We keep hearing the same thing from small turning and milling shops: somebody stands at the machine all shift just to swap finished parts for blanks. I'd like you to design a cell that does it for them: a six-axis collaborative arm on a mobile cabinet, with a table of blanks on top. Two people roll it to whichever lathe or mill is busy, set it firm, plug it in and go. It works beside people, so it needs a stop button in reach, and they should be able to guide the arm by hand.

The arm is rated for 10 kg on a standard tool face (ISO 9409-1-50-4-M6), whatever does the gripping counted in. It has to reach at least 1.2 m from its shoulder and repeat within 0.1 mm. Blanks are round steel, 20 to 65 mm across and up to 80 long. I want at least 36 of the biggest on one fill, so 850 N on the table. Finished parts are 20 to 60 mm. Part out and blank in should take one visit to the machine. Operators fill it standing, so the blanks stand no higher than 1.15 m. Parked, with the arm over the table, it fits a bay of 1.8 x 1.1 m. Aim for 150 kg all in. Supply is 230 V from a blue 16 A plug, 2,000 W at most, and 6 bar air. There's coolant mist and chips, so IP54 for the arm. The machines connect through size 10B ten-pole connectors.

We'll build 120 a year, and each should cost us under €20,000 in parts and labour. We're a sheet-metal and machining shop that buys in its castings. There's €15,000 for new tooling across the whole product, and two fitters to put cells together.

The designer's answer:

**What the load really is**

A steel blank of 65 x 80 weighs 2.1 kg, and 42 of them come to about 860 N, so the 850 N is a full table. One visit to the machine means that the hand arrives with a blank and leaves with a part. A single gripper would have to put the part down before it fetched the blank. So I set two three-jaw grippers back to back on one adapter. With fingers and adapter they weigh about 4.3 kg; a part and a blank bring that to 8.5 kg, inside the 10 kg.

The worst case for the arm is to stand stretched level with 10 kg at the hand. The worst case for the cabinet is the same, pointing away from the table, with a hard stop on top.

**Where the arm stands**

The obvious place is on the deck, at one end. But the shoulder joint sticks out 296 mm from the first axis, and its underside is only 89 mm above the foot's seat, lower than the table's top. With the foot just inside the end wall, the joint would sweep over the control box and the first columns of nests, and the nest sheet would have to move right to the far end of the table.

So the arm stands on a shelf outside the end wall, its axis 132 mm beyond it. The matrix then begins 377 mm from the axis, clear of the sweep, and more of the reach points at the machine. The price is tipping. Arm and load weigh about 45 kg, and act 0.25 m outside the pads of the nearest levelling castors: 110 N m, plus about 275 N m from the stretched arm. The cabinet, at an estimated 132 kg, answers with 132 x 9.81 x 0.5 = 650 N m. That stands still safely. A stop at the shoulder's 450 N m peak uses up nearly all of it. I therefore put the 15 kg controller at the far end, and add two angles there that are let down and anchored to the floor.

**Six joints from three sizes**

The links are 647 and 600.5 mm between axes, and the wrist adds 102.5, which makes 1,350 mm. At that radius a planetary reducer with 3 arcmin of play would let the hand wander 1.2 mm. Strain wave gears it is, hollow, so that power and bus run through the middle. The levers below run to the load's centre, 52 mm beyond the tool face; with the wrist turned outward that is 178 mm from J4.

| | Needed, N m | Joint rated / peak | Motor x (ratio + 1) x 0.7 | Brake at the output |
|---|---|---|---|---|
| J2 | 10 x 9.81 x 1.425 = 140, about 275 with the arm | 310 / 450 | 3.9 x 121 x 0.7 = 330 | 387 |
| J3 | 10 x 9.81 x 0.778 = 76, about 120 with the forearm | 140 / 217 | 169 | 194 |
| J4 | 10 x 9.81 x 0.178 = 17, about 21 with the wrist | 35 / 70 | 39 | 71 |

J1 carries no gravity on a level floor, but must swing and stop all of it, so it gets J2's module and the same housing. J5 and J6 take J4's gear and motor. A reducer one size down bears only about 14 N m on average, too little for J5's 14 to 15, and three joints alike mean one motor, one board and one brake to stock. The gears' own crossed roller bearings carry the links.

Each joint stacks the same way from the front: gear, grease seal, front bearing, motor, brake plate, spring-applied brake, two absolute encoders, drive board, cap. A cable tube runs through the hollow 42CrMo4 shaft and turns with the output, so the second encoder reads the joint itself.

**Making it with €15,000 of tooling**

Five housings and the forearm's bend are hollow shapes, branched or curved. Die-casting tools for six shapes would spend the tooling money several times over. I have them sand-cast in A356 and machined at their ends and bores. That asks for rounded cores and for stock inside, since the finished wall beside the gear is 3 mm at the large joints and only 2 mm at J5 and J6. The caps, 720 a year in four sizes, are printed in PA12 for the same reason.

The straight parts of the links are drawn 6061 tubes, 114 and 82 across with 3 mm walls, bonded and pinned to turned end pieces and, at the elbow, to the cast bend. The upper tube's thinnest section, 2.5 mm where it is bored, sees 450,000 / 23,900 = 19 MPa at the shoulder's peak; three times that at a pin's hole is still under the 97 MPa that 6061-T6 bears in fatigue. At every seam a spigot enters a socket, and radial countersunk screws hold it: 24 M4 at the largest. They are reached from outside, and a rubber band covers them against coolant.

**Cabinet and shelf**

The frame is welded steel box tube, mostly 40 x 40 x 1.5. Behind the shelf I use 80 x 40 x 2 for two uprights and two cross rails: the same wall at 40 deep would bend five times as much, and the hand magnifies that. Four M10 bolts pass these tubes inside sleeves, so they can be tightened without crushing the walls. The shelf is welded from 14, 8 and 6 mm plate, and the foot's seat is milled after welding.

The mass aim settles the skin: 1 mm steel panels and a 2 mm aluminium deck. All of it is laser-cut and some of it folded, our own trade, with no tools to buy. Screws go into rivet nuts, whose holes are drilled from one jig in the welded frame; panel holes of 6.5 for M5 take up the rest.

**Table and hands**

The blanks stand on a 3 mm aluminium plate over slotted rails. A second 3 mm sheet, 3 mm above it, locates them: 42 holes of 66 and 56 of 32, pitch 92. Its top is at 1,023 mm. Another such sheet comes with the cell, in a box: 42 holes of 60, and between them columns of 50 and 40 in turn, 28 of each.

Each base jaw has four threads, so its finger can stand at three places. The lower hand, for blanks, takes 14 to 34, 34 to 54 or 54 to 74 mm. The upper hand has 8 mm of stroke for steps of 10, so it covers 10 to 26, 30 to 46 and 50 to 66. The box also holds a second set of fingers for each hand, with the screw holes 5 mm further back. That adds 20 to 36 and 40 to 56 for parts, and 24 to 44 and 44 to 64 for blanks. At 600 N a jaw the lower hand holds 3 x 600 x 0.15 = 270 N by friction, against a blank of 21 N.

**Leads, air and stopping**

The wrist's cable tubes are 8 mm inside. Five 6 mm air hoses can't pass there, so they are strapped outside the arm. The arm's cable hangs under the shelf and plugs into the foot.

The controller gives 48 V at 30 A, 1,440 W. J2 alone makes 310 x 2.62 = 812 W at rated torque and 150°/s, so moves must be planned within the supply. The stop buttons act on a safety relay. The controller brakes the arm at once, and after 0.5 s the relay cuts the current to motors and brakes, whatever the controller does, and springs shut the brakes.

**Putting it together**

Each joint is built on the bench. Frame, electrics, walls, shelf and table follow. The arm comes down on its foot with its caps off, a cord draws the leads up through J1, and only then do the caps go on. Later, a drive board is a cap, its plugs and four pillars away; at J4 to J6 a release tool must also free the hub plugs' contacts. The rear door, over an opening of 920 x 600, faces the switchgear.

**Check against the brief**

- 10 kg with the grippers: met for motors and brakes, by the table above. J2's gear allows a cycle's mean of 281 N m, too near the estimated 275 to call; the arm must be weighed and that mean worked out before release. With 10 kg on top of the grippers, J2 and J3 would be about a tenth over their ratings.
- Reach 1.2 m: met, 1.35 m.
- 0.1 mm repeatability: to be tested.
- Blanks 20 to 65 mm: met only with both nest sheets and both sets of fingers, and the model has just the first of each. The fitted ones alone serve up to 31 mm and from 55 mm. Sizes between stand so loosely in a 66 mm nest that the open fingers can land on them, and at 34 and 54 mm, where two settings of the first fingers meet, there is no clearance to open or close. On the other sheet, blanks of 31 to 39 mm stand in the nests of 40, those up to 49 in the nests of 50 and those up to 59 in the nests of 60. The fingers open to 44, 54 and 64 mm there, 2 mm clear of the nest all round.
- 36 large blanks a fill: met, 42. A finger that slopes outward from its tip, set for 65 mm and open, would reach 63 mm from the blank's centre 10 mm down, and the neighbour begins at 59.5. The nests could then be filled only chequerwise, 21 at a time. So the fingers of both hands have a straight leg 14 mm thick below the heel: opened to 74 mm, they reach 37 + 14 = 51 mm. The leg is 26 mm long on the lower hand and 16 mm on the upper, and the fingers may dip no deeper between the blanks.
- Parts 20 to 60 mm: met only with both sets of fingers, the second still to be drawn. The first alone would miss 26 to 30 and 46 to 50; the second takes 20 to 36 and 40 to 56.
- One visit: met.
- 850 N: met for strength: between rails the plate sees 0.0024 x 400² / 8 x 6 / 3² = 32 MPa, and the long rails about 24, against some 160 at yield; the plate sags about 2 mm between its rails when full.
- Height 1.15 m: met for the nest sheet at 1.02 m and for 80 mm blanks, whose tops are at 1.10 m.
- Bay 1.8 x 1.1 m: met, about 1.58 x 0.94 m over shelf, lead, light and door locks.
- 150 kg: missed, about 175 kg by estimate: 172 for the cell and 3 for the nest sheet and fingers in the box. The steel frame and the electrics are where it went. A lighter cabinet would also tip sooner, so can you accept 175 kg?
- 2,000 W: missed by the ratings, 2,000 for the controller and 120 for the 24 V supply. The controller's input limit must be set lower, and the draw tested.
- IP54: to be tested.
- Tool face, mains plug, 6 bar air, four 10B sockets: met.
- Stop button and hand guiding: provided; stopping distance and contact force to be tested.
- €20,000 and €15,000 of tooling: not costed; quotes and hours must settle both before release. Sand castings, printed caps, one gear and motor for the three wrist joints and laser-cut sheet serve both.
- Two fitters for 120 a year: not shown. At about 1,700 hours each they have 28 a cell, so the first build must be timed.
- Rolled by two people: to be tested, with 172 kg on 50 mm wheels.

Three points stay open. The cell must be anchored before it works at full reach, so every machine needs two M12 anchors in the floor beside it: may they be set? And the joints have no hard stops, so their range depends on the absolute encoders. The controller's safety board must therefore compare each joint's two encoders, and stop the arm when they disagree, which is still to be proved. A guard against working unanchored is missed: each anchor needs a switch that shows its floor bolt is tight, and the safety relay must keep the motors off until both are. It has to be worked out how a switch tells a tight bolt from a loose one, and how the two reach the relay, whose three stop inputs are taken.

The model below doesn't have the anchor switches yet, nor the nest sheet and the fingers that come in the box. All of them hold up its release.

design.py (build123d, millimetres) builds the pieces and their assembly, and ends with product, the parts list, where each made piece names the folder of its shop programs. Its other words: bodies: what moves as one, the first standing still; joins: how the copies of a body hold; joints: a tree, each at 0 in the pose drawn; couples: gears, screws, belts and cables; cables: drawn only; order: each copy with the way it comes from, and how far; show: about six seconds of the product at work; carries: the load of its use; yearly: how many are made in a year; spec: the ratings, loads, sizes and flows of such a product; drives: what moves each axis; tools: tool points with their payload. Part 1 of 5:

FILE: design.py
"""A six-axis collaborative arm with two grippers on a mobile cabinet, which loads machine tools."""

import math
from collections import defaultdict
from functools import cache
from types import SimpleNamespace as Sizes

from build123d import *


# ---------------------------------------------------------------- standard sizes
PITCH = {2: 0.4, 2.5: 0.45, 3: 0.5, 4: 0.7, 5: 0.8, 6: 1, 8: 1.25, 10: 1.5}
TAP_DRILL = {2.5: 2.05, 3: 2.5, 4: 3.3, 5: 4.2, 6: 5, 8: 6.8, 10: 8.5}
CLEAR = {2.5: 2.9, 3: 3.4, 4: 4.5, 5: 5.5, 6: 6.6, 8: 9, 10: 11}
CAP_HEAD = {2.5: (4.5, 2), 3: (5.5, 2.5), 4: (7, 3), 5: (8.5, 4), 6: (10, 5), 8: (13, 6), 10: (16, 8)}  # ISO 4762: head, key
BUTTON_HEAD = {2.5: (4.7, 1.5), 3: (5.7, 2), 4: (7.6, 2.5), 5: (9.5, 3), 6: (10.5, 4), 8: (14, 5)}  # ISO 7380: head, key
LOCK_NUT = {4: (7, 3.2, 5), 5: (8, 4.7, 6.2), 10: (16, 8.4, 11.4)}  # ISO 10511: across the flats, hexagon, height
SET_KEY = {2: 0.9, 3: 1.5}  # ISO 4026
SUNK_HEAD, SUNK_DEPTH = 2.24, 0.25  # ISO 10642: head over thread, and how far it lies under the face
SLIP, CLOSE, LEAD, REAM_STOCK = 0.06, 0.03, 0.4, 0.2  # off a plain pilot, off one that centres a gear, bearing or link (H7/g6), lead-in chamfer, left for the reamer
TIGHT, RING_PLAY, GROUND_PLAY = 0.008, 0.02, 0.01  # a rotor bearing (clearance C3) is k5 on its shaft and G6 in its bore; off a ground pilot

# ---------------------------------------------------------------- the arm's axes
BASE_AT = (-757, 0, 921)
SHOULDER_HEIGHT, UPPER_ARM, FOREARM = 163, 647, 600.5
SHOULDER_OFFSET, ELBOW_OFFSET, WRIST_OFFSET, WRIST_DROP, FLANGE_REACH = 197, 123.5, 127.8, 102.5, 94
POSE = {"J1": 17.3, "J2": 20, "J3": 91, "J4": 69, "J5": -4, "J6": 0}  # from the arm stretched upright
TRAVEL = 175

# Seams: a spigot in a socket, clocked by a dowel
SEAM_GAP, BAND_LIP, BAND_STRETCH = 1, 0.6, 0.021
SEAM_L = Sizes(name="Large", d=142, rebate=139, width=12, row=6, spigot=130, depth=14, bore=114, screw=4, length=12, count=24, dowel=4)
SEAM_M = Sizes(name="Medium", d=112, rebate=109, width=12, row=6, spigot=100, depth=13, bore=85, screw=4, length=10, count=16, dowel=4)
SEAM_W = Sizes(name="Wrist", d=86, rebate=84, width=9.5, row=5, spigot=77, depth=11, bore=65, screw=3, length=8, count=8, dowel=3)
SEAM_S = Sizes(name="Small", d=82, rebate=80, width=9.5, row=5, spigot=73, depth=11, bore=61, screw=3, length=8, count=8, dowel=3)
DOWEL_IN, DOWEL_OUT, DOWEL_PLAY = 6, 4, 0.1  # the dowel is pressed into the spigot, and has play in the socket, which the spigot alone centres

PLATE_SCREWS_FROM, PILLARS_FROM, BRAKE_SCREWS_FROM = 22.5, 45, 60

# Boards. plugs: the mouths of their sockets, which look along +x, and the height of their leads. The motors' 48 V comes and goes by hub and rim,
# the control rail and CAN by the two links; pegs: the sockets that stand in holes, and where along them; bridge: where the transistors' column begins
BOARD_T, BOARD_CORNER, PEG_D, PEG_BACK = 1.6, 1.5, 3, 4.6  # pegs: Micro-Fit 3.0
BOARD_L = Sizes(name="Large", d=103, hole=18, pcd=94, posts=(4, PILLARS_FROM), screw=3, notch=(38, 24), pegs={}, bridge=(-17, -12),
                plugs={"hub": (-28, 0, 4.2), "hub link": (-22, 16, 1.4), "rim": (16, 22, 4.2), "rim link": (28, 8, 1.4), "motor": (29, -19, 7), "brake": (28, -2, 2.8),
                       "motor encoder": (18, 37, 1.5), "output encoder": (5, 43, 1.5)})
TERMINAL = Sizes(entries=(6.6, -0.9, -8.4), straight=18)  # the large board's motor terminal: its entries from its middle, and the free run before each, which passes the pillar
BOARD_M = Sizes(**{**vars(BOARD_L), "name": "Medium", "plugs": {**BOARD_L.plugs, "hub": (-24, 0, 2.6), "motor": (22, -22.5, 2.8)}})
BOARD_S = Sizes(name="Small", d=66, hole=10, pcd=59, posts=(4, PILLARS_FROM), screw=2.5, notch=(25, 14), pegs={"motor": (0,), "hub": (-2.35, 2.35)}, bridge=(-5.5, -7),
                plugs={"hub": (-18.5, 0, 2.8), "hub link": (-10, -13.5, 1.4), "rim": (15, 11.5, 2.6), "rim link": (9, 25, 1.4), "motor": (15, -13, 2.8), "brake": (17, -0.5, 2.8),
                       "motor encoder": (-19, 12.5, 1.5), "output encoder": (12, -25, 1.5)})
BOARD_TOOL = Sizes(name="Tool", d=50, hole=0, pcd=42, posts=(2, 90), screw=2.5, notch=(20, 10), pegs={}, plugs={"hub link": (-9, 0, 1.4), "switches": (15, 0, 2)})

# Motor stacks. z runs from the branch's axis toward the cap; pairs are (front, rear), bearings (bore, outside, width)
STACK_L = Sizes(name="Large", out=91, gear_back=-48, web=(-46, -34), seal=(45, 52), front=(40, 52, 7), rear=(35, 47, 7), bearings=(6808, 6807),
                wave_back=-64, wave_web=5, nose=32, flange=(62, 6), wave_pcd=53, wave_screw=(4, 10), bore=23, tube=(22, 18), tube_seat=21, nose_seal=42,
                stator=115, core=(-25, 7), winding=7, rotor=72, plate=(16, 25), plate_d=138, plate_pcd=128, plate_screw=(4, 20),
                brake=(84, 22), brake_pcd=76, brake_screw=(4, 45), hub=32, flats=29, encoder=7, ring_seat=28, set_screw=(3, 4),
                board=BOARD_L, pillars=(45, 20), cap_screw=10, way=(22, 42), lead=3.2, phase=3.2,
                motor="3.9 N m 1000 W, wound for 24 A", hold=3.2, grams=dict(stator=1050, rotor=420, brake=520, disc=70, encoder=45, ring=25))
STACK_M = Sizes(name="Medium", out=67, gear_back=-32, web=(-31, -19), seal=(32, 42), front=(30, 42, 7), rear=(25, 37, 7), bearings=(6806, 6805),
                wave_back=-46, wave_web=4, nose=24, flange=(46, 5), wave_pcd=39, wave_screw=(3, 8), bore=17, tube=(16, 13), tube_seat=15, nose_seal=32,
                stator=85, core=(-12, 10), winding=6, rotor=52, plate=(17, 25), plate_d=106, plate_pcd=95, plate_screw=(4, 16),
                brake=(66, 16), brake_pcd=59, brake_screw=(3, 35), hub=24, flats=22, encoder=6, ring_seat=21, set_screw=(3, 4),
                board=BOARD_M, pillars=(35, 8), cap_screw=10, way=(18, 31), lead=2, phase=2.4,
                motor="2 N m 550 W, wound for 12 A", hold=1.6, grams=dict(stator=480, rotor=170, brake=270, disc=35, encoder=28, ring=14))
STACK_S = Sizes(name="Small", out=48, gear_back=-22, web=(-21, -9), seal=(22, 28), front=(20, 32, 7), rear=(17, 26, 5), bearings=(6804, 6803),
                wave_back=-35, wave_web=3, nose=16, flange=(33, 4), wave_pcd=26, wave_screw=(2.5, 6), bore=11, tube=(10, 8), tube_seat=9.5, nose_seal=22,
                stator=55, core=(-4, 8), winding=4, rotor=32, plate=(13, 19), plate_d=69, plate_pcd=61, plate_screw=(3, 12),
                brake=(40, 14), brake_pcd=35, brake_screw=(2.5, 30), hub=16, flats=14.6, encoder=5, ring_seat=14, set_screw=(2, 3),
                board=BOARD_S, pillars=(28, 6), cap_screw=8, way=(12, 19.5), lead=2, phase=1.4,
                motor="0.55 N m 170 W", hold=0.7, grams=dict(stator=130, rotor=40, brake=80, disc=10, encoder=9, ring=4))
SEAL_WIDTH, PLATE_RECESS, STATOR_LAND, PILOT = 4, 1, 2.3, 2
WAVE_SPRING = (1, 2)  # fitted and free height of the washer that preloads the rear bearing
ENCODER_PILOT, ENCODER_GAP, CODE_DISC, SET_SCREW_AT = 1, 0.5, 1.2, 150
BRIDGE = Sizes(x=-18, w=14, tip=-10, post=(-44, -62), shelf=6.5, screws=(-49, -57), screw=(3, 45), sink=3.5, pad=1.5, transistor=1)  # leads the large drive's heat to the housing

# Joints: the barrel, its slanted rim (height on the axis, slope) and cap
# torque: rated and peak in N m; the rated one is under motor x (ratio + 1) x 0.7. Either screw circle holds three times that by friction
# The gears are hollow high-torque units of the hat type. Outside and fixed screw circle, repeated peak and mean over the cycle:
# size 32: 142 and 132, 459 and 281; size 25 at 120:1: 110 and 102, 217 and 140; size 17: 80 and 74, 70 and 51.
# Each brake holds more than its joint's load, and slips at about that peak or under it
FIXED_SCREWS, OUT_SCREWS = 12, 16
JOINT_L = Sizes(name="Large", d=148, room=140, rim=58, slope=14, top=99, roof=4.5, edge=7, stack=STACK_L, seam=SEAM_L, size=32, ratio=120, torque=(310, 450), speed=150,
                gear=142, ring=24, inner=114, spline=84, fixed_pcd=132, fixed_screw=(5, 35), out_pcd=100, out_screw=(5, 12), web=5, grams=(1300, 1350, 500))
JOINT_M = Sizes(name="Medium", d=116, room=108, rim=45, slope=14, top=76, roof=2.5, edge=6, stack=STACK_M, seam=SEAM_M, size=25, ratio=120, torque=(140, 217), speed=150,
                gear=110, ring=20, inner=88, spline=64, fixed_pcd=102, fixed_screw=(4, 30), out_pcd=77, out_screw=(4, 12), web=5, grams=(600, 620, 220))
JOINT_W = Sizes(name="Wrist", d=90, room=83, rim=36, slope=15, top=61, roof=2.5, edge=4, stack=STACK_S, seam=SEAM_W, size=17, ratio=100, torque=(35, 70), speed=180,
                gear=80, ring=14, inner=60, spline=44, fixed_pcd=74, fixed_screw=(3, 20), out_pcd=54, out_screw=(3, 10), web=4, grams=(280, 280, 70))
JOINT_S = Sizes(**{**vars(JOINT_W), "name": "Small", "d": 84, "room": 78, "rim": 33.5, "edge": 3, "seam": SEAM_S})
CAP_WALL, CAP_BEAD, CAP_LIP, CAP_SINK, GASKET_T, GASKET_GAP = 2.5, 1.3, 1.4, 1.7, 3, 2  # the foam gasket is squeezed by a third

# Housings: a joint's barrel, and a branch of that length which leaves it at the neck's diameter and ends in a socket
SHOULDER = Sizes(name="Shoulder", joint=JOINT_L, seam=SEAM_L, neck=142, blend=6, length=SHOULDER_OFFSET - STACK_L.out - SEAM_GAP)
ELBOW = Sizes(name="Elbow", joint=JOINT_M, seam=SEAM_M, neck=112, blend=4, length=81)
WRIST_1 = Sizes(name="First wrist", joint=JOINT_W, seam=SEAM_W, neck=86, blend=3, length=98)
WRIST_2 = Sizes(name="Second wrist", joint=JOINT_S, seam=SEAM_W, neck=73, blend=3, length=WRIST_OFFSET - STACK_S.out - SEAM_GAP)
WRIST_3 = Sizes(name="Third wrist", joint=JOINT_S, seam=SEAM_S, neck=82, blend=3, length=WRIST_DROP - STACK_S.out - SEAM_GAP)
BRANCH_FLARE, CORE_ROUND = (46, 53), 2.5

FOOT_D, FOOT_RIM, FOOT_CONE, FOOT_HOLLOW = 220, 14, 22, (150, 10)
FOOT_HEIGHT = SHOULDER_HEIGHT - STACK_L.out - SEAM_GAP
FOOT_PCD, FOOT_BOLT, FOOT_POCKET, FOOT_SEAT, FOOT_DOWEL = 180, 10, 20, 12, 8
FOOT_SLOT = (10, FOOT_DOWEL + SLIP)  # one dowel locates the foot; the other clocks it, in a slot that points at the first
FOOT_PLATE = Sizes(d=146, t=3, pcd=130, screw=(4, 10), socket=25, way=40)  # shuts the foot and carries the arm's socket
UPPER_D, FORE_D, TUBE_WALL = 114, 82, 3
BOND, BOND_WALL, BOND_PLAY, PLUG_WALL, BOND_PIN = 30, 2.5, 0.2, 4, (5, 10)  # the end pieces are bonded into the tubes' bored ends, and clocked by two flush pins each
ROOT_NECK, TOP_NECK, FORE_NECK = 27, 14, 9
UPPER_TUBE = UPPER_ARM - SHOULDER.length - ELBOW.length - ROOT_NECK - TOP_NECK
BEND_DROP, BEND_COLLAR, BEND_RUN, BEND_WALL = ELBOW_OFFSET - STACK_M.out - SEAM_GAP, 12, 80, 5
FORE_TUBE = FOREARM - BEND_RUN - WRIST_1.length - FORE_NECK

# ---------------------------------------------------------------- the hand
FLANGE_LENGTH = FLANGE_REACH - STACK_S.out - SEAM_GAP
FLANGE_FACE, FLANGE_PILOT, FLANGE_PCD, FLANGE_SCREW, FLANGE_DOWEL = 63, 31.5, 50, 6, 6  # ISO 9409-1-50-4-M6
FLANGE_D, FLANGE_ROOM, FLANGE_NECK = 74, 54, (12.5, 15)  # below its seam
FLANGE_STEP, FLANGE_FLOOR, TOOL_PLUG_AT, TOOL_PLUG_THREAD, TOOL_PILLAR = 6, 17, 21, (8, 1), 6
TOOL_NOSE, TOOL_PLUG_LENGTH = (4, 12), 32  # the socket's thread for the plug of the jaw switches, from and to
ADAPTER_W, ADAPTER_T, ADAPTER_L, ADAPTER_CORNER, ADAPTER_BASE, ADAPTER_PILOT = 72, 50, 100, 8, 11, 4
GRIPPER_AT, GRIPPER_PCD, GRIPPER_SCREW, GRIPPER_PILOT, GRIPPER_GRIP = 52, 68, 5, 20, 30
NOZZLE_AT, NOZZLE_PORT = 0, 80  # blow-off passage
# Each base jaw has four threads, so its finger can be set at three places: the lower fingers then take blanks of 14 to 34, 34 to 54 or 54 to 74 (the large nests),
# the upper ones parts of 10 to 26, 30 to 46 or 50 to 66. They stand at the innermost. Below its heel each is a straight leg,
# thin enough to pass between a blank and its neighbours in the large nests when it is open at the outermost
UPPER_GRIPPER = Sizes(name="Upper", size=80, base=88, d=92, step=28, height=53, jaw=20, jaw_in=13, jaw_out=54, stroke=(-8, 0), force=330, grams=(800, 70),
                      finger=31, tip=14, heel=15, holes=(7, 17))
LOWER_GRIPPER = Sizes(name="Lower", size=100, base=102, d=114, step=32, height=63, jaw=20, jaw_in=7, jaw_out=53, stroke=(0, 10), force=600, grams=(1350, 90),
                      finger=36, tip=14, heel=10, holes=(10, 20))
JAW_THREADS = 4
JAW_DEPTH, FINGER_SCREW, FINGER_FLOOR, FINGER_NOSE, PORT_ANGLES = 18, 5, 5, 6, (46, 76)
# A jaw switch slides in a groove along the piston's whole stroke, and its screw clamps it in a slot. The first is set for each workpiece to "gripped", the second
# to "open"
SWITCH = Sizes(at=15, travel=5, set=(0, -4), length=20, w=18, t=6, sink=3, screw=(3, 12))
GRIPPER_SEAM, GRIPPER_NIPPLE = (0.8, 0.5, 6), (5, 4)  # width, depth and height over the step of the seam round the jaws' guide; the grease nipples between the jaws

STRAP_T, HOSE_D, BUNDLE_R = 1.2, 6, 10
UPPER_STRAPS = ((195, -64), (465, 184))  # along the link, and round it to the hoses
FORE_STRAP, FORE_TIE = (345, 30), (489, 10)

# ---------------------------------------------------------------- the cabinet
FRAME_X, FRAME_Y, FRAME_LOW, FRAME_TOP = 624, 409, 88, 914  # half length, half width, underside, top
SECTION, SECTION_R, POST_W, POST_X = 40, 4, 60, 535
STAND_DEPTH, SECTION_WALL, LIGHT_WALL = 80, 2, 1.5  # depth and wall of the four tubes that take the shelf's moment, and the wall of the others
INNER_Y, INNER_Z = FRAME_Y - SECTION, (FRAME_LOW + SECTION, FRAME_TOP - SECTION)
BEARER_X = (190, 480)
SKIN, SKIN_LOW, CORNER, SKIN_GAP = 1, 90, 39, 1
SKIN_X, SKIN_Y = FRAME_X + SKIN, FRAME_Y + SKIN
RIVET_NUT, SLEEVE = (7, 11.5), 16  # in the frame's walls and the table plate
STUD_FLANGE, LUG_T = 1.5, 1  # earth points
# The rivet nuts' holes are drilled from one jig in the welded frame, and the sheets' holes leave 0.75 each way; deck, panels and floor lie on a bead of sealant
PANEL_SCREW, PANEL_HOLE, POST_SCREW_X, POST_SCREW_Z = 5, 6.5, 20, (188, 484, 850)
TOP_SCREW_X, TOP_SCREW_Z, LOW_SCREW_X, LOW_SCREW_Z = (-432, -170, 170), 890, (-432, -150, 150, 432), 108
DECK_T, FLOOR_T = 2, 1
FLOOR_INSET, FLOOR_GAP, FLOOR_WELD = 4, 2, 6
DECK_TOP = FRAME_TOP + DECK_T
DECK_SCREW, FLOOR_SCREW_X = (600, 350), (-380, 0, 380)
CASTOR_AT, CASTOR_HOLES, CASTOR_PLATE, CASTOR_WHEEL, CASTOR_TRAIL = (505, 368), 58, (100, 80, 8), 50, 42
CASTOR_HEIGHT, CASTOR_TOP = FRAME_LOW - CASTOR_PLATE[2], 5
PAD_LIFT = 3
SOCKET_PLATE, SOCKET_PLATE_HOLES = (130, 5), 112
SOCKET_HOLES, SOCKET_CUT = (32, 83), (35, 65)  # heavy-duty connector, size 10B
# On a wall, places are (to the right as one faces it, height)
SOCKET_X, SIDE_SOCKET_Z, END_SOCKET_X, END_SOCKET_Z = 432, (316, 749), 262, (323, 645)
OPENING, OPENING_Z, INLET_AT, INLET_HOLES, INLET_CUT = (180, 200), 360, (-18, 395), 56, 46
CONNECTOR_PLATE, CONNECTOR_HOLES = (198, 240, 2), (176, 222)
ENTRY_GLANDS = ((28, 285), (62, 285), (28, 318), (62, 318), (62, 420))
ARM_GLAND_AT, HOSE_ENTRY, GLAND_HOLE, ARM_GLAND, HOSE_HOLE, HOSE_BUNDLE = (-20, 290), (62, 365), 16.2, 25, 28, 17
WALL_GLANDS, REGULATOR_AT, REGULATOR_HOLES = ((-268, 350), (-232, 336), (-262, 298), (-237, 678)), (-318, 640), 34
SPARE_SCREWS = ((-180, 512), (180, 512), (-170, 582), (-200, 379), (-200, 314))  # they shut the holes for fittings that this cell doesn't have
SHELF_SLOTS, SLOT = (185, 247, 309), (30, 11)
SLOT_COVER = (174, 30, 1)  # shuts three of the lower slots from inside; the upper ones lie on the frame
SHELF_BOLT, SHELF_BOLT_Y, SHELF_BOLT_Z = 10, 120, (740, 888)
SHELF_W, SHELF_T, SHELF_BACK, SHELF_LOW, GUSSET_T, GUSSET_Y, GUSSET_TIP = 220, 14, (270, 8), 722, 6, 86, 6
# At work the cell stands on its pads, and two angles at the far end are let down and held by M12 floor anchors: a stop with the arm
# stretched past the shelf would else lift that end. Each is clamped from outside, by one bolt in a threaded sleeve that is welded into the frame.
ANCHOR = Sizes(y=250, w=50, t=5, top=146, lift=12, out=70, slot=32, hole=14, hole_at=45, bolt=40, sleeve=40)
WELD_BEVEL = 4  # behind the shelf's top, where the weld is dressed flush to lie on the wall
SHELF_PAD = (70, 1)  # left standing under the foot, where the shelf is clamped while its seat is faced
SHELF_L, SHELF_H = FOOT_D / 2 - BASE_AT[0] - SKIN_X, BASE_AT[2] - SHELF_T - SHELF_LOW
DOOR, DOOR_Z, DOOR_LAP, DOOR_T, HINGE_Z, LOCK_HOLE = (920, 600), 500, 20, 1, 220, 22.5
DOOR_ROOM, DOOR_GAP = 16, 1.5  # from the wall to the door's inner face, and to its folded edges
DOOR_SEAL = Sizes(w=15, free=22, wall=2, inset=1.5, bite=0.3)  # a soft hollow profile, squeezed by a good quarter with about 40 N a metre
HINGE = Sizes(d=14, reach=10, pin=8, half=40)
DOOR_STUD = (-430, 240)  # near the hinges, from the middle of the door
HINGE_SCREW_Z = [DOOR_Z + k * HINGE_Z + z for k in (-1, 1) for z in (-50, 10)]
FAN_CUT, FAN_AT, VENT_AT, PENDANT_GLAND = 125, (-200, 260), (230, 740), (-200, 480)
CRADLE = Sizes(w=120, h=220, d=58, lip=50, t=2, holes=80)
HOOK = Sizes(at=(40, 610), w=30, back=50, out=48, lip=25, t=2, holes=(20, 40))  # for the hank of the pendant's lead
PENDANT_LEAD = Sizes(d=7, turns=4, w=250, drop=465)  # 5 m outside the cabinet
BACKPLATE, BACKPLATE_X, DIN_Z, DIN_LENGTH, VALVES_Z = (460, 2), -100, (720, 520), 420, 300
BACKPLATE_STUD = (205, 620)
CONTROLLER, CONTROLLER_HOLES = (390, 370, 265), 394

RAIL, RAIL_SLOT, RAIL_LIP, RAIL_ROOM, RAIL_DEPTH = 40, 8.2, 2.5, 21, 12  # 40 x 40 profile, slot 8
RAIL_X, RAIL_BOLT, RAIL_BOLT_DEPTH, RAIL_KEY = 580, 8, 22, 7  # a bolt in each end of a cross rail, reached through the long rail
TABLE_T, TABLE_TOP, TABLE_X, TABLE_WAIST, CROSS_X, RAIL_SCREW = 3, 1017, 582, 300, 400, 6
BRACKET_T, BRACKET_L, BRACKET_FOOT, BRACKET_SCREW_X, BRACKET_FOOT_X = 3, 103, 38, (495, 566), (500, 555)
TABLE_Y, RAIL_Z = SKIN_Y - BRACKET_T, TABLE_TOP - TABLE_T - RAIL / 2
CROSS_RAILS = (0, -CROSS_X, CROSS_X)
RAIL_Y, RAIL_SCREW_X, CROSS_SCREW_Y = TABLE_Y - RAIL / 2, (-400, 0, 400), (-135, 135)
MATRIX, MATRIX_T, MATRIX_SCREWS, SPACER = (760, 680), 3, (720, 640), 3
NEST_PITCH, NESTS, NEST_D, SMALL_NEST_D = 92, (7, 6), 66, 32
STOP_BAR, STOP_HOLES, STOP_FLOOR = (90, 14, 10), 64, 4.5
STOP_BARS = ((-225, 348, 0), (225, 348, 0), (CROSS_X, -190, 90))
STOP_SCREW_X, STOP_SCREW_Y = (200, 232, 264), -350
LIGHT_X, LIGHT_OUT, LIGHT_HOLES = 420, 48, 38
LIGHT_BRACKET = Sizes(t=4, low=825, foot=104, waist=70, head=132, flange=(80, 82), rail_holes=96, frame_holes=40)
LIGHT = Sizes(d=56, foot=42, pole=135, body=150, lens=70)
BUTTON_BOX, BUTTON_BOX_AT, BUTTON_PITCH, BUTTON_BOX_HOLES = (146, 70, 35, 30), (-498, -195), 42, 70
CHAIN_LINKS, CHAIN_PITCH, CHAIN_SPACER = 45, 18, 10
STOP_BUSH = 5

ON, UNDER = (Align.CENTER, Align.CENTER, Align.MIN), (Align.CENTER, Align.CENTER, Align.MAX)


# ================================================================ features
def broken(corners):
    """A closed half section of (diameter, z) corners as (diameter, z, arc radius); a third number chamfers the corner, a negative one rounds it."""
    points, out = [Vector(c[0] / 2, c[1]) for c in corners], []
    for k, (d, z, *size) in enumerate(corners):
        if not size:
            out.append((d, z, 0))
            continue
        back, ahead = ((points[n % len(points)] - points[k]).normalized() for n in (k - 1, k + 1))
        leg = size[0] if size[0] > 0 else -size[0] / math.tan(math.radians(back.get_angle(ahead) / 2))
        start, end = points[k] + back * leg, points[k] + ahead * leg
        out += [(2 * start.X, start.Y, 0), (2 * end.X, end.Y, 0 if size[0] > 0 else math.copysign(size[0], back.cross(ahead).Z))]
    return out


def half_section(corners, plane=Plane.XZ):
    """The sketch that is revolved into a round piece."""
    points = broken(corners)
    with BuildSketch(plane) as sketch:
        with BuildLine():
            for (d0, z0, _), (d1, z1, radius) in zip(points[-1:] + points, points):
                if radius:
                    RadiusArc((d0 / 2, z0), (d1 / 2, z1), radius)
                elif math.hypot(d1 - d0, z1 - z0) > 1e-6:
                    Line((d0 / 2, z0), (d1 / 2, z1))
        make_face()
    return sketch.sketch


def ring_section(bore, d, low, high, chamfer=0):
    edge = (chamfer,) if chamfer else ()
    return [(bore, low, *edge), (d, low, *edge), (d, high, *edge), (bore, high, *edge)]


def drilled(d, depth):
    Cylinder(d / 2, depth, align=UNDER, mode=Mode.SUBTRACT)


def tapped(d, depth):
    """A blind thread, drilled three pitches deeper."""
    drilled(d, depth)
    drilled(TAP_DRILL[d], depth + 3 * PITCH[d])


def reamed(d, depth):
    drilled(d, depth)
    drilled(d - REAM_STOCK, depth + 1)


def thread_depth(screw, grip):
    return math.ceil(screw[1] - grip + 2 * PITCH[screw[0]])


def circle(pcd, count, start=0):
    return PolarLocations(pcd / 2, count, start_angle=start)


def facing_down(z):
    return Location((0, 0, z), (180, 0, 0))


def mirrored(x, y):
    return [(a * x, b * y) for a in (-1, 1) for b in (-1, 1)]


# ================================================================ seams
def seam_screws(seam, d):
    """Where the radial screws pass that diameter; the socket's end face is z = 0, and it opens toward +z."""
    return [Rot(0, 0, (k + 0.5) * 360 / seam.count) * Location((d / 2, 0, -seam.row), (0, 90, 0)) for k in range(seam.count)]


def seam_dowel(seam):
    return Pos((seam.spigot + seam.bore) / 4, 0, -seam.depth)


def socket_section(seam, z):
    """From the outside over the rebate and the end face, down to the shoulder."""
    return [(seam.d, z - seam.width), (seam.rebate, z - seam.width), (seam.rebate, z), (seam.spigot, z, LEAD), (seam.spigot, z - seam.depth)]


def socket_holes(seam, at):
    sink = SUNK_HEAD * seam.screw + 2 * SUNK_DEPTH
    with Locations([at * p for p in seam_screws(seam, seam.rebate)]):
        drilled(CLEAR[seam.screw], (seam.rebate - seam.spigot) / 2 + 1)
        with Locations(Location((0, 0, 0.3), (0, 0, 45))):
            Cone(seam.screw / 2, sink / 2 + 0.3, (sink - seam.screw) / 2 + 0.3, align=UNDER, mode=Mode.SUBTRACT)
    with Locations(at * seam_dowel(seam)):
        reamed(seam.dowel + DOWEL_PLAY, DOWEL_OUT + 1)


def spigot_holes(seam):
    with Locations(seam_screws(seam, seam.spigot)):
        drilled(seam.screw, (seam.spigot - seam.bore) / 2 + 0.5)
    with Locations(seam_dowel(seam) * facing_down(0)):
        reamed(seam.dowel, DOWEL_IN + 0.5)


def socket_cut(seam):
    """The rebate and the bore of a socket in a casting, as two sections."""
    return (ring_section(seam.rebate, seam.d + 6, -seam.width, 1),
            [(0, -seam.depth), (seam.spigot, -seam.depth), (seam.spigot, -LEAD), (seam.spigot + 2 * LEAD, 0), (0, 0)])


def band(seam):
    with BuildPart() as part:
        with BuildSketch():
            Circle(seam.d / 2 + 0.5)
            Circle(round(seam.rebate * (1 - BAND_STRETCH), 1) / 2, mode=Mode.SUBTRACT)
        extrude(amount=seam.width + BAND_LIP)
    return part.part


# ================================================================ joint modules
def branch_end(h):
    return Plane((h.length, 0, 0), x_dir=(0, 1, 0), z_dir=(1, 0, 0)).location


def fixed_circle(j):
    return circle(j.fixed_pcd, FIXED_SCREWS, 180 / FIXED_SCREWS)


def rim_plane(j, above=0):
    return Plane(Location((0, 0, j.rim), (0, -j.slope, 0))).offset(above)


def rim_top(j):
    return j.rim + j.d / 2 * math.tan(math.radians(j.slope))


def bearing_land(bearing):
    """The bore of a shoulder that touches the outer ring only."""
    return round(bearing[1] - 0.25 * (bearing[1] - bearing[0]))


def barrel_bores(j):
    """The barrel's inside from front to rear: gear seat, seal, front bearing, stator seat, and the room under the cap."""
    s = j.stack
    relief, land, seat = j.fixed_pcd - 2.5 * j.fixed_screw[0], min(bearing_land(s.front), s.seal[1] - 2), s.web[1] - s.front[2]
    winding = s.stator - 2 * STATOR_LAND
    return [(j.gear, -s.out, 0.8), (j.gear, s.gear_back), (relief, s.gear_back), (relief, s.web[0]), (s.seal[1], s.web[0], LEAD),
            (s.seal[1], s.web[0] + SEAL_WIDTH), (land, s.web[0] + SEAL_WIDTH), (land, seat), (s.front[1] + RING_PLAY, seat), (s.front[1] + RING_PLAY, s.web[1], LEAD),
            (winding, s.web[1]), (winding, s.core[0]), (s.stator, s.core[0]), (s.stator, s.plate[0], 0.6), (j.room, s.plate[0]), (j.room, rim_top(j) + 1)]


def branch_section(h, d, neck, end):
    flare = [(neck, BRANCH_FLARE[0]), (d, BRANCH_FLARE[1])] if h.neck < h.seam.d else []
    return half_section([(0, 0), (neck, 0), *flare, (d, end), (0, end)], Plane((0, 0, 0), x_dir=(0, 1, 0), z_dir=(0, 0, -1)))


def tee(h, front, rear, end):
    """A housing's outside: barrel and branch, blended where they meet."""
    with BuildPart() as part:
        with Locations(Location((0, 0, front), (0, 0, 180))):
            Cylinder(h.joint.d / 2, rear - front, align=ON)
        revolve(branch_section(h, h.seam.d, h.neck, end), Axis.X)
        fillet([e for e in part.edges() if e.geom_type not in (GeomType.LINE, GeomType.CIRCLE)], h.blend)
    return part.part


def branch_room(h, end):
    """The hollow of the branch, down to the barrel's wall."""
    with BuildPart() as part:
        revolve(branch_section(h, h.seam.bore, h.seam.bore - (h.seam.d - h.neck), end), Axis.X)
        Cylinder(h.joint.d / 2, 2 * h.seam.d, rotation=(0, 0, 180), mode=Mode.SUBTRACT)
        fillet([e for e in part.edges() if e.geom_type not in (GeomType.LINE, GeomType.CIRCLE)], CORE_ROUND)
    return part.part


def way_depth(j):
    return CORE_ROUND + (j.d - j.room) / 2 + 1.5


def housing(h):
    j, s, beyond = h.joint, h.joint.stack, 10
    with BuildPart() as part:
        add(tee(h, -s.out - beyond, rim_top(j) + beyond, h.length))
        split(bisect_by=Plane.XY.offset(-s.out), keep=Keep.TOP)
        split(bisect_by=rim_plane(j), keep=Keep.BOTTOM)
        revolve(half_section([(0, -s.out - 1), (j.d - 1, -s.out - 1), (j.d - 1, -s.out), *barrel_bores(j), (0, rim_top(j) + 1)]), Axis.Z, mode=Mode.SUBTRACT)
        add(branch_room(h, h.length), mode=Mode.SUBTRACT)
        for section in socket_cut(h.seam):
            revolve(half_section(section, Plane(branch_end(h) * Rot(90, 0, 0))), Axis.X, mode=Mode.SUBTRACT)
        socket_holes(h.seam, branch_end(h))
        with Locations(Location((j.d / 2 + CORE_ROUND, 0, s.way[1]), (0, 90, 0))):  # the harness passes from the branch to the board
            drilled(s.way[0], way_depth(j))
        with Locations(facing_down(s.gear_back)), fixed_circle(j):
            tapped(j.fixed_screw[0], thread_depth(j.fixed_screw, j.ring))
        with Locations((0, 0, s.plate[0])), circle(s.plate_pcd, 4, PLATE_SCREWS_FROM):
            tapped(s.plate_screw[0], thread_depth(s.plate_screw, plate_top(s) - s.plate[0]))
    return part.part


def plate_top(s):
    return s.plate[1] + PLATE_RECESS


def brake_top(s):
    return s.plate[1] + s.brake[1]


def board_z(s):
    return plate_top(s) + s.pillars[0]


def pillar_top(s):
    return board_z(s) + BOARD_T + s.pillars[1]


def cap(j):
    s, outside, lip = j.stack, j.d / 2 + 0.5, j.room / 2 - 0.3
    with BuildPart() as collar:  # the bead on the rim, and the lip that centres it
        Cylinder(j.d / 2 + CAP_BEAD, j.top, align=ON)
        split(bisect_by=rim_plane(j, GASKET_GAP), keep=Keep.TOP)
        Cylinder(lip, j.top, align=ON)
        split(bisect_by=rim_plane(j, -1.2), keep=Keep.TOP)
        split(bisect_by=rim_plane(j, GASKET_GAP + 3), keep=Keep.BOTTOM)
        Cylinder(lip - CAP_LIP, j.top, align=ON, mode=Mode.SUBTRACT)
    with BuildPart() as part:
        crown, inside = j.d - 2 * j.edge - 2, 2 * (outside - CAP_WALL)
        revolve(half_section([(inside, 0), (2 * outside, 0), (2 * outside, j.top - 0.8, -j.edge), (crown + 1.6, j.top - 0.8), (crown, j.top), (0, j.top),
                              (0, j.top - j.roof), (inside, j.top - j.roof, -j.edge + 1)]), Axis.Z)  # the roof carries the screws' pull to the gasket
        split(bisect_by=rim_plane(j, GASKET_GAP + 1), keep=Keep.TOP)
        add(collar.part)
        with Locations((0, 0, j.top - 1)), circle(s.board.pcd, 4, PILLARS_FROM):
            Cylinder(s.board.screw + 1.3, j.top - 1 - pillar_top(s), align=UNDER)
        with Locations((0, 0, j.top)), circle(s.board.pcd, 4, PILLARS_FROM):
            drilled(CLEAR[s.board.screw], j.top - pillar_top(s))
            drilled(BUTTON_HEAD[s.board.screw][0] + 0.6, CAP_SINK)
    return part.part


def gasket(j):
    stretch = 1 / math.cos(math.radians(j.slope))
    with BuildPart() as part:
        with BuildSketch():
            Ellipse(j.d / 2 * stretch, j.d / 2)
            Ellipse(j.room / 2 * stretch + 0.1, j.room / 2, mode=Mode.SUBTRACT)
        extrude(amount=GASKET_T)
    return part.part


def shaft_ends(s):
    """The nose runs on through the wave generator, into the output flange's seal."""
    return PILOT + 2 - s.out, brake_top(s) + s.encoder


def rear_bearing_top(s):
    return s.plate[1] - WAVE_SPRING[0]


def shaft_section(s):
    (nose, end), collar, front, rear = shaft_ends(s), s.wave_back + s.flange[1], s.web[1] - s.front[2], rear_bearing_top(s) - s.rear[2]
    rotor, step = s.front[0] - 1 - SLIP, s.core[0] - 0.5
    return [(s.bore, nose, 0.3), (s.nose - GROUND_PLAY, nose, 0.6), (s.nose - GROUND_PLAY, s.wave_back, -0.6), (s.flange[0], s.wave_back, 0.3), (s.flange[0], collar, 0.3),
            (s.seal[0], collar, -0.6), (s.seal[0], front, LEAD), (s.front[0] + TIGHT, front), (s.front[0] + TIGHT, step, 0.3), (rotor, step),
            (rotor, rear, LEAD), (s.rear[0] + TIGHT, rear), (s.rear[0] + TIGHT, s.plate[1], 0.3), (s.hub - SLIP, s.plate[1]),
            (s.hub - SLIP, brake_top(s), 0.3), (s.ring_seat - CLOSE, brake_top(s)), (s.ring_seat - CLOSE, end, 0.3), (s.bore, end, 0.3)]


def rotor_shaft(s):
    with BuildPart() as part:
        revolve(half_section(shaft_section(s)), Axis.Z)
        with Locations([(0, way * (s.flats / 2 - SLIP + 5), s.plate[1] + 1) for way in (-1, 1)]):  # the flats drive the brake disc
            Box(s.hub, 10, s.brake[1] + s.encoder, align=ON, mode=Mode.SUBTRACT)
        with Locations(facing_down(s.wave_back)), circle(s.wave_pcd, 4, 45):
            drilled(s.wave_screw[0], s.flange[1])
    return part.part


def sleeve_section(s):
    """Between the glued rotor and the front bearing's inner ring: it takes the wave generator's pull."""
    return ring_section(s.front[0] + 0.1, inner_ring_d(s.front), s.web[1], s.core[0], 0.3)


def rotor_sleeve(s):
    with BuildPart() as part:
        revolve(half_section(sleeve_section(s)), Axis.Z)
    return part.part


def plate_section(s):
    """The rear bearing floats in its plain bore."""
    skirt, bore = s.stator - 2 * STATOR_LAND, s.rear[1] + RING_PLAY
    return [(skirt, s.core[1]), (s.stator - CLOSE, s.core[1], LEAD), (s.stator - CLOSE, s.plate[0]), (s.plate_d, s.plate[0], 0.3), (s.plate_d, plate_top(s), 0.3),
            (s.brake[0], plate_top(s), 0.3), (s.brake[0], s.plate[1]), (bore, s.plate[1], 0.3), (bore, s.plate[0], 0.3), (skirt, s.plate[0])]


def bridge_screws(s):
    return [(BRIDGE.x, y, 0) for y in BRIDGE.screws if s is STACK_L]


BRIDGE_HEIGHT = STACK_L.pillars[0] - BRIDGE.transistor - BRIDGE.pad


def make_heat_bridge():
    """It stands on the brake plate, and reaches over the encoders to the transistors."""
    b, top = BRIDGE, BRIDGE_HEIGHT
    with BuildPart() as part:
        with BuildSketch(Plane.YZ.offset(b.x)):
            Polygon((b.post[1], 0), (b.post[0], 0), (b.post[0], top - b.shelf), (b.tip, top - b.shelf), (b.tip, top), (b.post[1], top), align=None)
        extrude(amount=b.w / 2, both=True)
        with Locations((0, 0, top)), Locations(bridge_screws(STACK_L)):
            drilled(CLEAR[b.screw[0]], top)
            drilled(CAP_HEAD[b.screw[0]][0] + 0.5, b.sink)
    return part.part


def lead_notch(s):
    """The notch in the brake plate for the motor's leads and the harness: where it begins, and its width."""
    return s.brake[0] / 2 + 1.5, s.way[0]


def brake_plate(s):
    start, width = lead_notch(s)
    with BuildPart() as part:
        revolve(half_section(plate_section(s)), Axis.Z)
        with BuildSketch(Plane.XY.offset(s.core[1])), Locations((start + s.plate_d / 2, 0)):
            RectangleRounded(s.plate_d, width, width / 3)
        extrude(amount=plate_top(s) - s.core[1], mode=Mode.SUBTRACT)
        with Locations((0, 0, plate_top(s))):
            for pcd, count, start, d in ((s.plate_pcd, 4, PLATE_SCREWS_FROM, CLEAR[s.plate_screw[0]]), (s.board.pcd, 4, PILLARS_FROM, s.board.screw),
                                         (s.brake_pcd, 3, BRAKE_SCREWS_FROM, s.brake_screw[0])):
                with circle(pcd, count, start):
                    drilled(d, plate_top(s) - s.plate[0])
            for spot in bridge_screws(s):
                with Locations(spot):
                    drilled(BRIDGE.screw[0], plate_top(s) - s.plate[0])
    return part.part


GEAR_FACE = SEAM_GAP + 1  # the gear's output face, from the seam


def output_section(j):
    """Its boss holds the seal that keeps the gear's grease out of the rotor shaft's bore."""
    seam, floor, seat, seal, face = j.seam, GEAR_FACE - j.web, j.stack.tube_seat, j.stack.nose_seal, GEAR_FACE + PILOT
    return [(seam.bore, -seam.depth, 0.3), (seam.spigot - CLOSE, -seam.depth, 0.5), (seam.spigot - CLOSE, GEAR_FACE, 0.3), (j.spline - CLOSE, GEAR_FACE),
            (j.spline - CLOSE, face, LEAD), (seal + 5, face), (seal + 5, face + SEAL_WIDTH, 0.3), (seal, face + SEAL_WIDTH, LEAD), (seal, face),
            (seat, face, 0.3), (seat, floor, 0.3), (seam.bore, floor)]


def output_flange(j):
    with BuildPart() as part:
        revolve(half_section(output_section(j)), Axis.Z)
        with Locations((0, 0, GEAR_FACE)), circle(j.out_pcd, OUT_SCREWS):
            drilled(CLEAR[j.out_screw[0]], j.web)
        spigot_holes(j.seam)
    return part.part


def collar_top(s):
    """Of the output encoder's hub, over the encoder's own underside."""
    return s.encoder + s.set_screw[0] + 1.5


def tube_ends(s):
    return -s.out + PILOT - 5, brake_top(s) + s.encoder + collar_top(s)


def cable_tube_section(s):
    """It runs clear through the rotor shaft, from the output flange to the output encoder's bearing."""
    (start, end), (d, bore), journal = tube_ends(s), s.tube, brake_top(s) + s.encoder
    return [(bore, start, 0.2), (s.tube_seat - SLIP, start, 0.3), (s.tube_seat - SLIP, start + 6), (d, start + 6), (d, journal), (s.tube_seat - CLOSE, journal),
            (s.tube_seat - CLOSE, end, 0.3), (bore, end, 0.2)]


def cable_tube(s):
    with BuildPart() as part:
        revolve(half_section(cable_tube_section(s)), Axis.Z)
    return part.part


def bare_board(b):
    with BuildPart() as part:
        with BuildSketch():
            Circle(b.d / 2)
            if b.hole:
                Circle(b.hole / 2, mode=Mode.SUBTRACT)
            with Locations((b.notch[0] + b.d / 2, 0)):
                RectangleRounded(b.d, b.notch[1], BOARD_CORNER, mode=Mode.SUBTRACT)
            with circle(b.pcd, *b.posts):
                Circle(b.screw / 2 + 0.1, mode=Mode.SUBTRACT)
            for name, along in b.pegs.items():
                with Locations([(b.plugs[name][0] - PEG_BACK, b.plugs[name][1] + y) for y in along]):
                    Circle(PEG_D / 2, mode=Mode.SUBTRACT)
        extrude(amount=BOARD_T)
    return part.part


# ---------------------------------------------------------------- bought parts of a joint
def turned(corners):
    with BuildPart() as part:
        revolve(half_section(corners), Axis.Z)
    return part.part


def roller_race(j, play):
    """The vee in which the crossed rollers run, from front to rear."""
    middle, half = j.stack.gear_back - j.ring / 2 - 1, min(2, j.ring / 10)
    return [(j.inner + play, middle - half), (j.inner + 2 * half + play, middle), (j.inner + play, middle + half)]


def flexspline(j):
    """The hat-shaped flexspline with the outer ring of the crossed roller bearing."""
    back, front = j.stack.gear_back, -j.stack.out + 4
    with BuildPart() as part:
        revolve(half_section([(j.spline - 2, front), (j.spline - 0.2, front), (j.spline - 0.2, back - 1), (j.inner + 0.1, back - 1), *roller_race(j, 0.1)[::-1],
                              (j.inner + 0.1, back - j.ring), (j.gear - CLOSE, back - j.ring), (j.gear - CLOSE, back, 0.6), (j.spline - 2, back)]), Axis.Z)
        with Locations((0, 0, back)), fixed_circle(j):
            drilled(CLEAR[j.fixed_screw[0]], j.ring)
    return part.part


def circular_spline(j):
    """The circular spline with the bearing's inner ring."""
    front, back = -j.stack.out + 1, j.stack.gear_back - 2
    with BuildPart() as part:
        revolve(half_section([(j.spline, front, 0.3), (j.inner, front, 0.3), *roller_race(j, 0), (j.inner, back), (j.spline, back)]), Axis.Z)
        with Locations(facing_down(front)), circle(j.out_pcd, OUT_SCREWS):
            drilled(j.out_screw[0], thread_depth(j.out_screw, j.web))
    return part.part


def wave_generator(j):
    s = j.stack
    front, floor, dish = -s.out + 4.5, s.wave_back - s.wave_web, s.wave_pcd + CAP_HEAD[s.wave_screw[0]][0] + 0.5
    with BuildPart() as part:
        revolve(half_section([(dish, front), (j.spline - 2.1, front), (j.spline - 2.1, s.wave_back), (s.nose, s.wave_back, 0.8), (s.nose, floor), (dish, floor)]), Axis.Z)
        with Locations((0, 0, s.wave_back)), circle(s.wave_pcd, 4, 45):
            drilled(CLEAR[s.wave_screw[0]], s.wave_web)
    return part.part


def stator(s):
    (low, high), coil, bore = s.core, s.stator - 2 * STATOR_LAND - 1.5, s.rotor + 1
    return turned([(bore, low), (bore + 3, low), (bore + 3, low - s.winding, -2), (coil, low - s.winding, -2), (coil, low), (s.stator - SLIP, low, 0.3),
                   (s.stator - SLIP, high), (coil, high), (coil, high + s.winding, -2), (bore + 3, high + s.winding, -2), (bore + 3, high), (bore, high)])


def rotor(s):
    return turned(ring_section(s.front[0] - 1, s.rotor, *s.core))


def inner_ring_d(bearing):
    return round(bearing[0] + 0.32 * (bearing[1] - bearing[0]), 1)


def ball_race(bearing, play):
    d, middle = inner_ring_d(bearing) + play, bearing[2] / 2
    return [(d, middle - 1), (d - 1.2, middle), (d, middle + 1)]


def inner_ring(bearing):
    (bore, _, w), d = bearing, inner_ring_d(bearing)
    return turned([(bore, 0), (d, 0), *ball_race(bearing, 0), (d, w), (bore, w)])


def outer_ring(bearing):
    shield, land, (_, d, w) = inner_ring_d(bearing) + 0.1, bearing_land(bearing) - 0.5, bearing
    return turned([(shield, 0.3), (land, 0.3), (land, 0), (d, 0), (d, w), (land, w), (land, w - 0.3), (shield, w - 0.3), *ball_race(bearing, 0.1)[::-1]])


def lip_seal(shaft, d):
    w = SEAL_WIDTH
    return turned([(d - 1.6, 0), (d, 0), (d, w), (shaft + 1, w), (shaft - 0.1, 1), (shaft + 1, 0.8), (shaft + 2, w - 1), (d - 1.6, w - 1)])


def wave_spring(s):
    """It bears on the outer ring only; drawn flat at its fitted height"""
    return turned(ring_section(bearing_land(s.rear) - 2, s.rear[1] - 0.3, 0, WAVE_SPRING[0]))


def edge_ring(s):
    d, bore = s.tube_seat, s.tube[1]
    return turned([(bore - 1.6, -4), (bore + 0.2, -4, 0.3), (bore + 0.2, 0), (d - 0.1, 0), (d - 0.1, 1.2, -0.3), (bore - 1.6, 1.2, -0.8)])


def disc_d(s):
    return s.brake_pcd - CLEAR[s.brake_screw[0]] - 3


def brake_body(s):
    """Coil, springs, armature and counter plate; the recess in its back centres the encoders."""
    (d, t), bore, room, pilot = s.brake, bearing_land(s.rear) - 2, disc_d(s) + 1, math.floor(disc_d(s))
    with BuildPart() as part:
        revolve(half_section([(bore, 0), (d - CLOSE, 0, 0.3), (d - CLOSE, t), (pilot, t, 0.3), (pilot, t - ENCODER_PILOT - 0.2), (bore, t - ENCODER_PILOT - 0.2),
                              (bore, 5.1), (room, 5.1), (room, 1.9), (bore, 1.9)]), Axis.Z)
        with circle(s.brake_pcd, 3, BRAKE_SCREWS_FROM):
            Hole(CLEAR[s.brake_screw[0]] / 2)
    return part.part


def brake_disc(s):
    hub = inner_ring_d(s.rear) - 0.2
    with BuildPart() as part:
        revolve(half_section([(0, 0), (hub, 0), (hub, 2), (disc_d(s), 2), (disc_d(s), 5), (hub, 5), (hub, s.brake[1]), (0, s.brake[1])]), Axis.Z)
        with BuildSketch():
            Circle(s.hub / 2)
            Rectangle(s.hub + 1, s.flats, mode=Mode.INTERSECT)
        extrude(amount=s.brake[1], mode=Mode.SUBTRACT)
        Cylinder(s.hub / 2, 1.2, align=ON, mode=Mode.SUBTRACT)
    return part.part


def set_screw_at(s, kind):
    """The outer face of the screw that holds that encoder's hub."""
    (d, length), (bore, z) = s.set_screw, {"motor": (s.ring_seat, 0), "output": (s.tube_seat, s.encoder)}[kind]
    return Rot(0, 0, SET_SCREW_AT) * Location(((bore - CLOSE) / 2 + length, 0, z + d / 2 + 0.8), (0, 90, 0))


def encoder_race(s, play):
    """The output encoder's own ball bearing, from front to rear."""
    d, middle = s.tube_seat + 4 + play, s.encoder / 2
    return [(d, middle - 1), (d + 2, middle), (d, middle + 1)]

def encoder_head(s, kind):
    """Its spigot enters the brake or the head under it."""
    pilot, t, race = math.floor(disc_d(s)), s.encoder, encoder_race(s, 0.1)
    inside = {"motor": [(pilot, t, 0.3), (pilot, t - ENCODER_PILOT - 0.2), (pilot - 3, t - ENCODER_PILOT - 0.2)],
              "output": [(race[0][0], t), *race[::-1], (race[0][0], 0.5), (pilot - 3, 0.5)]}[kind]
    with BuildPart() as part:
        revolve(half_section([(pilot - 3, -ENCODER_PILOT), (pilot - RING_PLAY, -ENCODER_PILOT, 0.3), (pilot - RING_PLAY, 0), (s.brake[0], 0), (s.brake[0], t), *inside]), Axis.Z)
        with circle(s.brake_pcd, 3, BRAKE_SCREWS_FROM):
            Hole(CLEAR[s.brake_screw[0]] / 2)
        if kind == "motor":  # for the set screw and its key
            with Locations(set_screw_at(s, kind)):
                Cylinder(s.set_screw[0] / 2 + 0.2, s.brake[0], align=ON, mode=Mode.SUBTRACT)
    return part.part


def encoder_ring(s, kind):
    """A hub with a set screw. The motor's carries its code disc in the open, the output's inside the head."""
    wall, top, disc, race = 2 * s.set_screw[1] - 1, s.encoder - 0.5, math.floor(disc_d(s)) - 3 - 2 * ENCODER_GAP, encoder_race(s, 0)
    if kind == "motor":
        section = [(s.ring_seat, 0, 0.2), (s.ring_seat + wall, 0), (s.ring_seat + wall, top - CODE_DISC), (disc, top - CODE_DISC), (disc, top), (s.ring_seat, top)]
    else:
        section = [(s.tube_seat, 0.5, 0.2), (race[0][0], 0.5), *race, (race[0][0], s.encoder + 0.2), (s.tube_seat + wall, s.encoder + 0.2), (s.tube_seat + wall, collar_top(s)),
                   (s.tube_seat, collar_top(s))]
    with BuildPart() as part:
        revolve(half_section(section), Axis.Z)
        with Locations(set_screw_at(s, kind)):
            drilled(s.set_screw[0], s.set_screw[1] + 1)
    return part.part


PILLAR_STUD = 6


def pillar(d, length):
    with BuildPart() as part:
        with BuildSketch():
            RegularPolygon(d / 2 + 1, 6, major_radius=False)
        extrude(amount=length)
        Cylinder(d / 2, PILLAR_STUD, align=UNDER)
        with Locations((0, 0, length)):
            drilled(d, min(length - 1, 7))
    return part.part


# ================================================================ foot and links
def foot_section():
    s = SEAM_L
    return [(FOOT_HOLLOW[0], 0, 0.5), (FOOT_D, 0, 1), (FOOT_D, FOOT_RIM, 1.5), (s.d, FOOT_CONE, -5), *socket_section(s, FOOT_HEIGHT),
            (s.bore, FOOT_HEIGHT - s.depth, 0.5), (s.bore, FOOT_HOLLOW[1], 0.5), (FOOT_HOLLOW[0], FOOT_HOLLOW[1])]


def make_foot():
    with BuildPart() as part:
        revolve(half_section(foot_section()), Axis.Z)
        with Locations((0, 0, FOOT_CONE)), circle(FOOT_PCD, 4, 45):
            drilled(CLEAR[FOOT_BOLT], FOOT_CONE)
            drilled(FOOT_POCKET, FOOT_CONE - FOOT_SEAT)
        with Locations((0, 0, FOOT_CONE)), circle(FOOT_PCD, 2, 90):
            drilled(FOOT_DOWEL, FOOT_CONE)
            drilled(FOOT_POCKET, FOOT_CONE - FOOT_SEAT)
        with BuildSketch(), Locations((0, FOOT_PCD / 2)):
            SlotOverall(*FOOT_SLOT, rotation=90)
        extrude(amount=FOOT_SEAT, mode=Mode.SUBTRACT)
        with Locations(facing_down(FOOT_HOLLOW[1])), circle(FOOT_PLATE.pcd, 4):
            tapped(FOOT_PLATE.screw[0], thread_depth(FOOT_PLATE.screw, FOOT_PLATE.t))
        socket_holes(SEAM_L, Pos(0, 0, FOOT_HEIGHT))
    return part.part


def make_foot_plate():
    with BuildPart() as part:
        with BuildSketch():
            Circle(FOOT_PLATE.d / 2)
            Circle(FOOT_PLATE.socket / 2 + 0.15, mode=Mode.SUBTRACT)
            with circle(FOOT_PLATE.pcd, 4):
                Circle(CLEAR[FOOT_PLATE.screw[0]] / 2, mode=Mode.SUBTRACT)
        extrude(amount=FOOT_PLATE.t)
    return part.part


ARM_PLUG = Sizes(thread=23, seat=4, depth=10, length=68)


def make_arm_socket():
    p = ARM_PLUG
    return turned([(0, -9), (FOOT_PLATE.socket, -9), (FOOT_PLATE.socket, 0), (31, 0), (31, p.seat - 1), (p.thread, p.seat - 1), (p.thread, p.seat + p.depth, 0.5), (0, p.seat + p.depth)])


def make_arm_plug():
    p = ARM_PLUG
    return turned([(p.thread, 0), (29, 0, 1), (29, 24, 1), (26, 24), (26, p.length - 8), (21, p.length), (14.2, p.length), (14.2, p.depth), (p.thread, p.depth)])


def plug_d(tube):
    return tube - 2 * BOND_WALL - BOND_PLAY


def bond_pins(d, start):
    """Where the two pins of a bond that begins at that height pass that diameter."""
    return [Rot(0, 0, turn) * Location((d / 2, 0, start + BOND / 2), (0, 90, 0)) for turn in (0, 180)]


def link_end_section(seam, tube, neck):
    """A spigot for the seam at one end and one for the tube at the other."""
    plug, end = plug_d(tube), neck + BOND
    bore = round(plug - 2 * PLUG_WALL)
    flare = [(seam.d, 6, -4), (tube, neck - 8, -14)] if seam.d > tube + 10 else [(seam.d, 3), (tube, neck - 2)]
    return [(seam.bore, -seam.depth, 0.3), (seam.spigot - CLOSE, -seam.depth, 0.5), (seam.spigot - CLOSE, SEAM_GAP), (seam.d, SEAM_GAP, 0.3), *flare, (tube, neck),
            (plug, neck), (plug, end, 0.8), (bore, end, 0.5), (bore, neck - 6), (seam.bore, 0)]


def link_end(seam, tube, neck):
    with BuildPart() as part:
        revolve(half_section(link_end_section(seam, tube, neck)), Axis.Z)
        spigot_holes(seam)
        with Locations(bond_pins(tube, neck)):
            drilled(BOND_PIN[0], BOND_PIN[1])
    return part.part


def link_tube_section(d, length):
    seat, bore, deep = d - 2 * BOND_WALL, d - 2 * TUBE_WALL, BOND + 1
    return [(bore, deep), (seat, deep), (seat, 0, 0.5), (d, 0), (d, length), (seat, length, 0.5), (seat, length - deep), (bore, length - deep)]


def link_tube(d, length):
    with BuildPart() as part:
        revolve(half_section(link_tube_section(d, length)), Axis.Z)
        with Locations(bond_pins(d, 0) + bond_pins(d, length - BOND)):
            drilled(BOND_PIN[0], BOND_PIN[1])
    return part.part


def bend_ring(share, wall):
    """A section of the forearm's bend, that share of the way from the collar to the tube; its outer side follows a quarter ellipse."""
    r0, r1, turn = SEAM_M.d / 2, FORE_D / 2, math.pi / 2 * share
    inner = Vector(r0 + (BEND_RUN - r0) * share, 0, -BEND_COLLAR - (BEND_DROP - r1 - BEND_COLLAR) * math.sin(turn))
    outer = Vector(BEND_RUN - (BEND_RUN + r0) * math.cos(turn), 0, -BEND_COLLAR - (BEND_DROP + r1 - BEND_COLLAR) * math.sin(turn))
    side = inner - outer
    return Face(Wire.make_circle(side.length / 2 - wall, Plane((inner + outer) / 2, x_dir=side, z_dir=Vector(0, -1, 0).cross(side))))


def bend_body(walls):
    with BuildPart() as part:
        loft([bend_ring(k / (len(walls) - 1), wall) for k, wall in enumerate(walls)])
    return part.part


BEND_PLUG = plug_d(FORE_D)
BEND_BORE = FORE_D - 2 * TUBE_WALL - 2 * BEND_WALL
BEND_WALLS = ((SEAM_M.d - SEAM_M.bore) / 2, 10, 6, 6.5, (FORE_D - BEND_BORE) / 2)
BEND_END = Plane((BEND_RUN, 0, -BEND_DROP), x_dir=(0, 0, 1), z_dir=(1, 0, 0)).location
BEND_SEAM = Rot(0, 0, 90)
BEND_BOND = BEND_END * Rot(0, 0, 90)


def make_forearm_bend():
    with BuildPart() as part:
        add(bend_body([0] * len(BEND_WALLS)))
        Cylinder(SEAM_M.d / 2, BEND_COLLAR, align=UNDER)
        with Locations(BEND_END):
            add(turned([(0, 0), (BEND_PLUG, 0), (BEND_PLUG, BOND, 0.8), (0, BOND)]))
            Cylinder(BEND_BORE / 2, BOND, align=ON, mode=Mode.SUBTRACT)
        add(bend_body(BEND_WALLS), mode=Mode.SUBTRACT)
        for section in socket_cut(SEAM_M):
            revolve(half_section(section), Axis.Z, mode=Mode.SUBTRACT)
        socket_holes(SEAM_M, BEND_SEAM)
        with Locations(BEND_BOND), Locations(bond_pins(FORE_D, 0)):
            drilled(BOND_PIN[0], BOND_PIN[1])
    return part.part


# ================================================================ the hand
def tool_flange_section():
    s, face = SEAM_S, -FLANGE_LENGTH
    return [(0, face + 6), (FLANGE_PILOT, face + 6), (FLANGE_PILOT, face, LEAD), (FLANGE_FACE, face, 0.5), (FLANGE_FACE, face + FLANGE_STEP), (FLANGE_D, face + FLANGE_STEP, 2),
            (FLANGE_D, -FLANGE_NECK[1]), (s.d, -FLANGE_NECK[0]), *socket_section(s, 0), (FLANGE_ROOM, -s.depth, 0.3), (FLANGE_ROOM, face + FLANGE_FLOOR), (0, face + FLANGE_FLOOR)]


TOOL_PLUG = Location((-FLANGE_D / 2, 0, -TOOL_PLUG_AT), (0, -90, 0))
TOOL_FLOOR = Location((0, 0, FLANGE_FLOOR - FLANGE_LENGTH), 180)


def make_tool_flange():
    with BuildPart() as part:
        revolve(half_section(tool_flange_section()), Axis.Z)
        with Locations(facing_down(-FLANGE_LENGTH)):
            with circle(FLANGE_PCD, 4, 45):
                tapped(FLANGE_SCREW, 11)
            with Locations((FLANGE_PCD / 2, 0)):
                reamed(FLANGE_DOWEL, 7)
        with Locations(TOOL_PLUG):
            drilled(TOOL_PLUG_THREAD[0], (FLANGE_D - FLANGE_ROOM) / 2 + 1)
        with Locations(TOOL_FLOOR), circle(BOARD_TOOL.pcd, *BOARD_TOOL.posts):
            tapped(BOARD_TOOL.screw, PILLAR_STUD + 1)
        socket_holes(SEAM_S, Location())
    return part.part


def gripper_face(way):
    """The adapter's face on that side of y; +x of it points to the first jaw."""
    return Plane((0, way * ADAPTER_T / 2, GRIPPER_AT), x_dir=(-1, 0, 0), z_dir=(0, way, 0)).location


NOZZLE_FEED = Location((-ADAPTER_W / 2, 0, NOZZLE_PORT), (0, -90, 0))
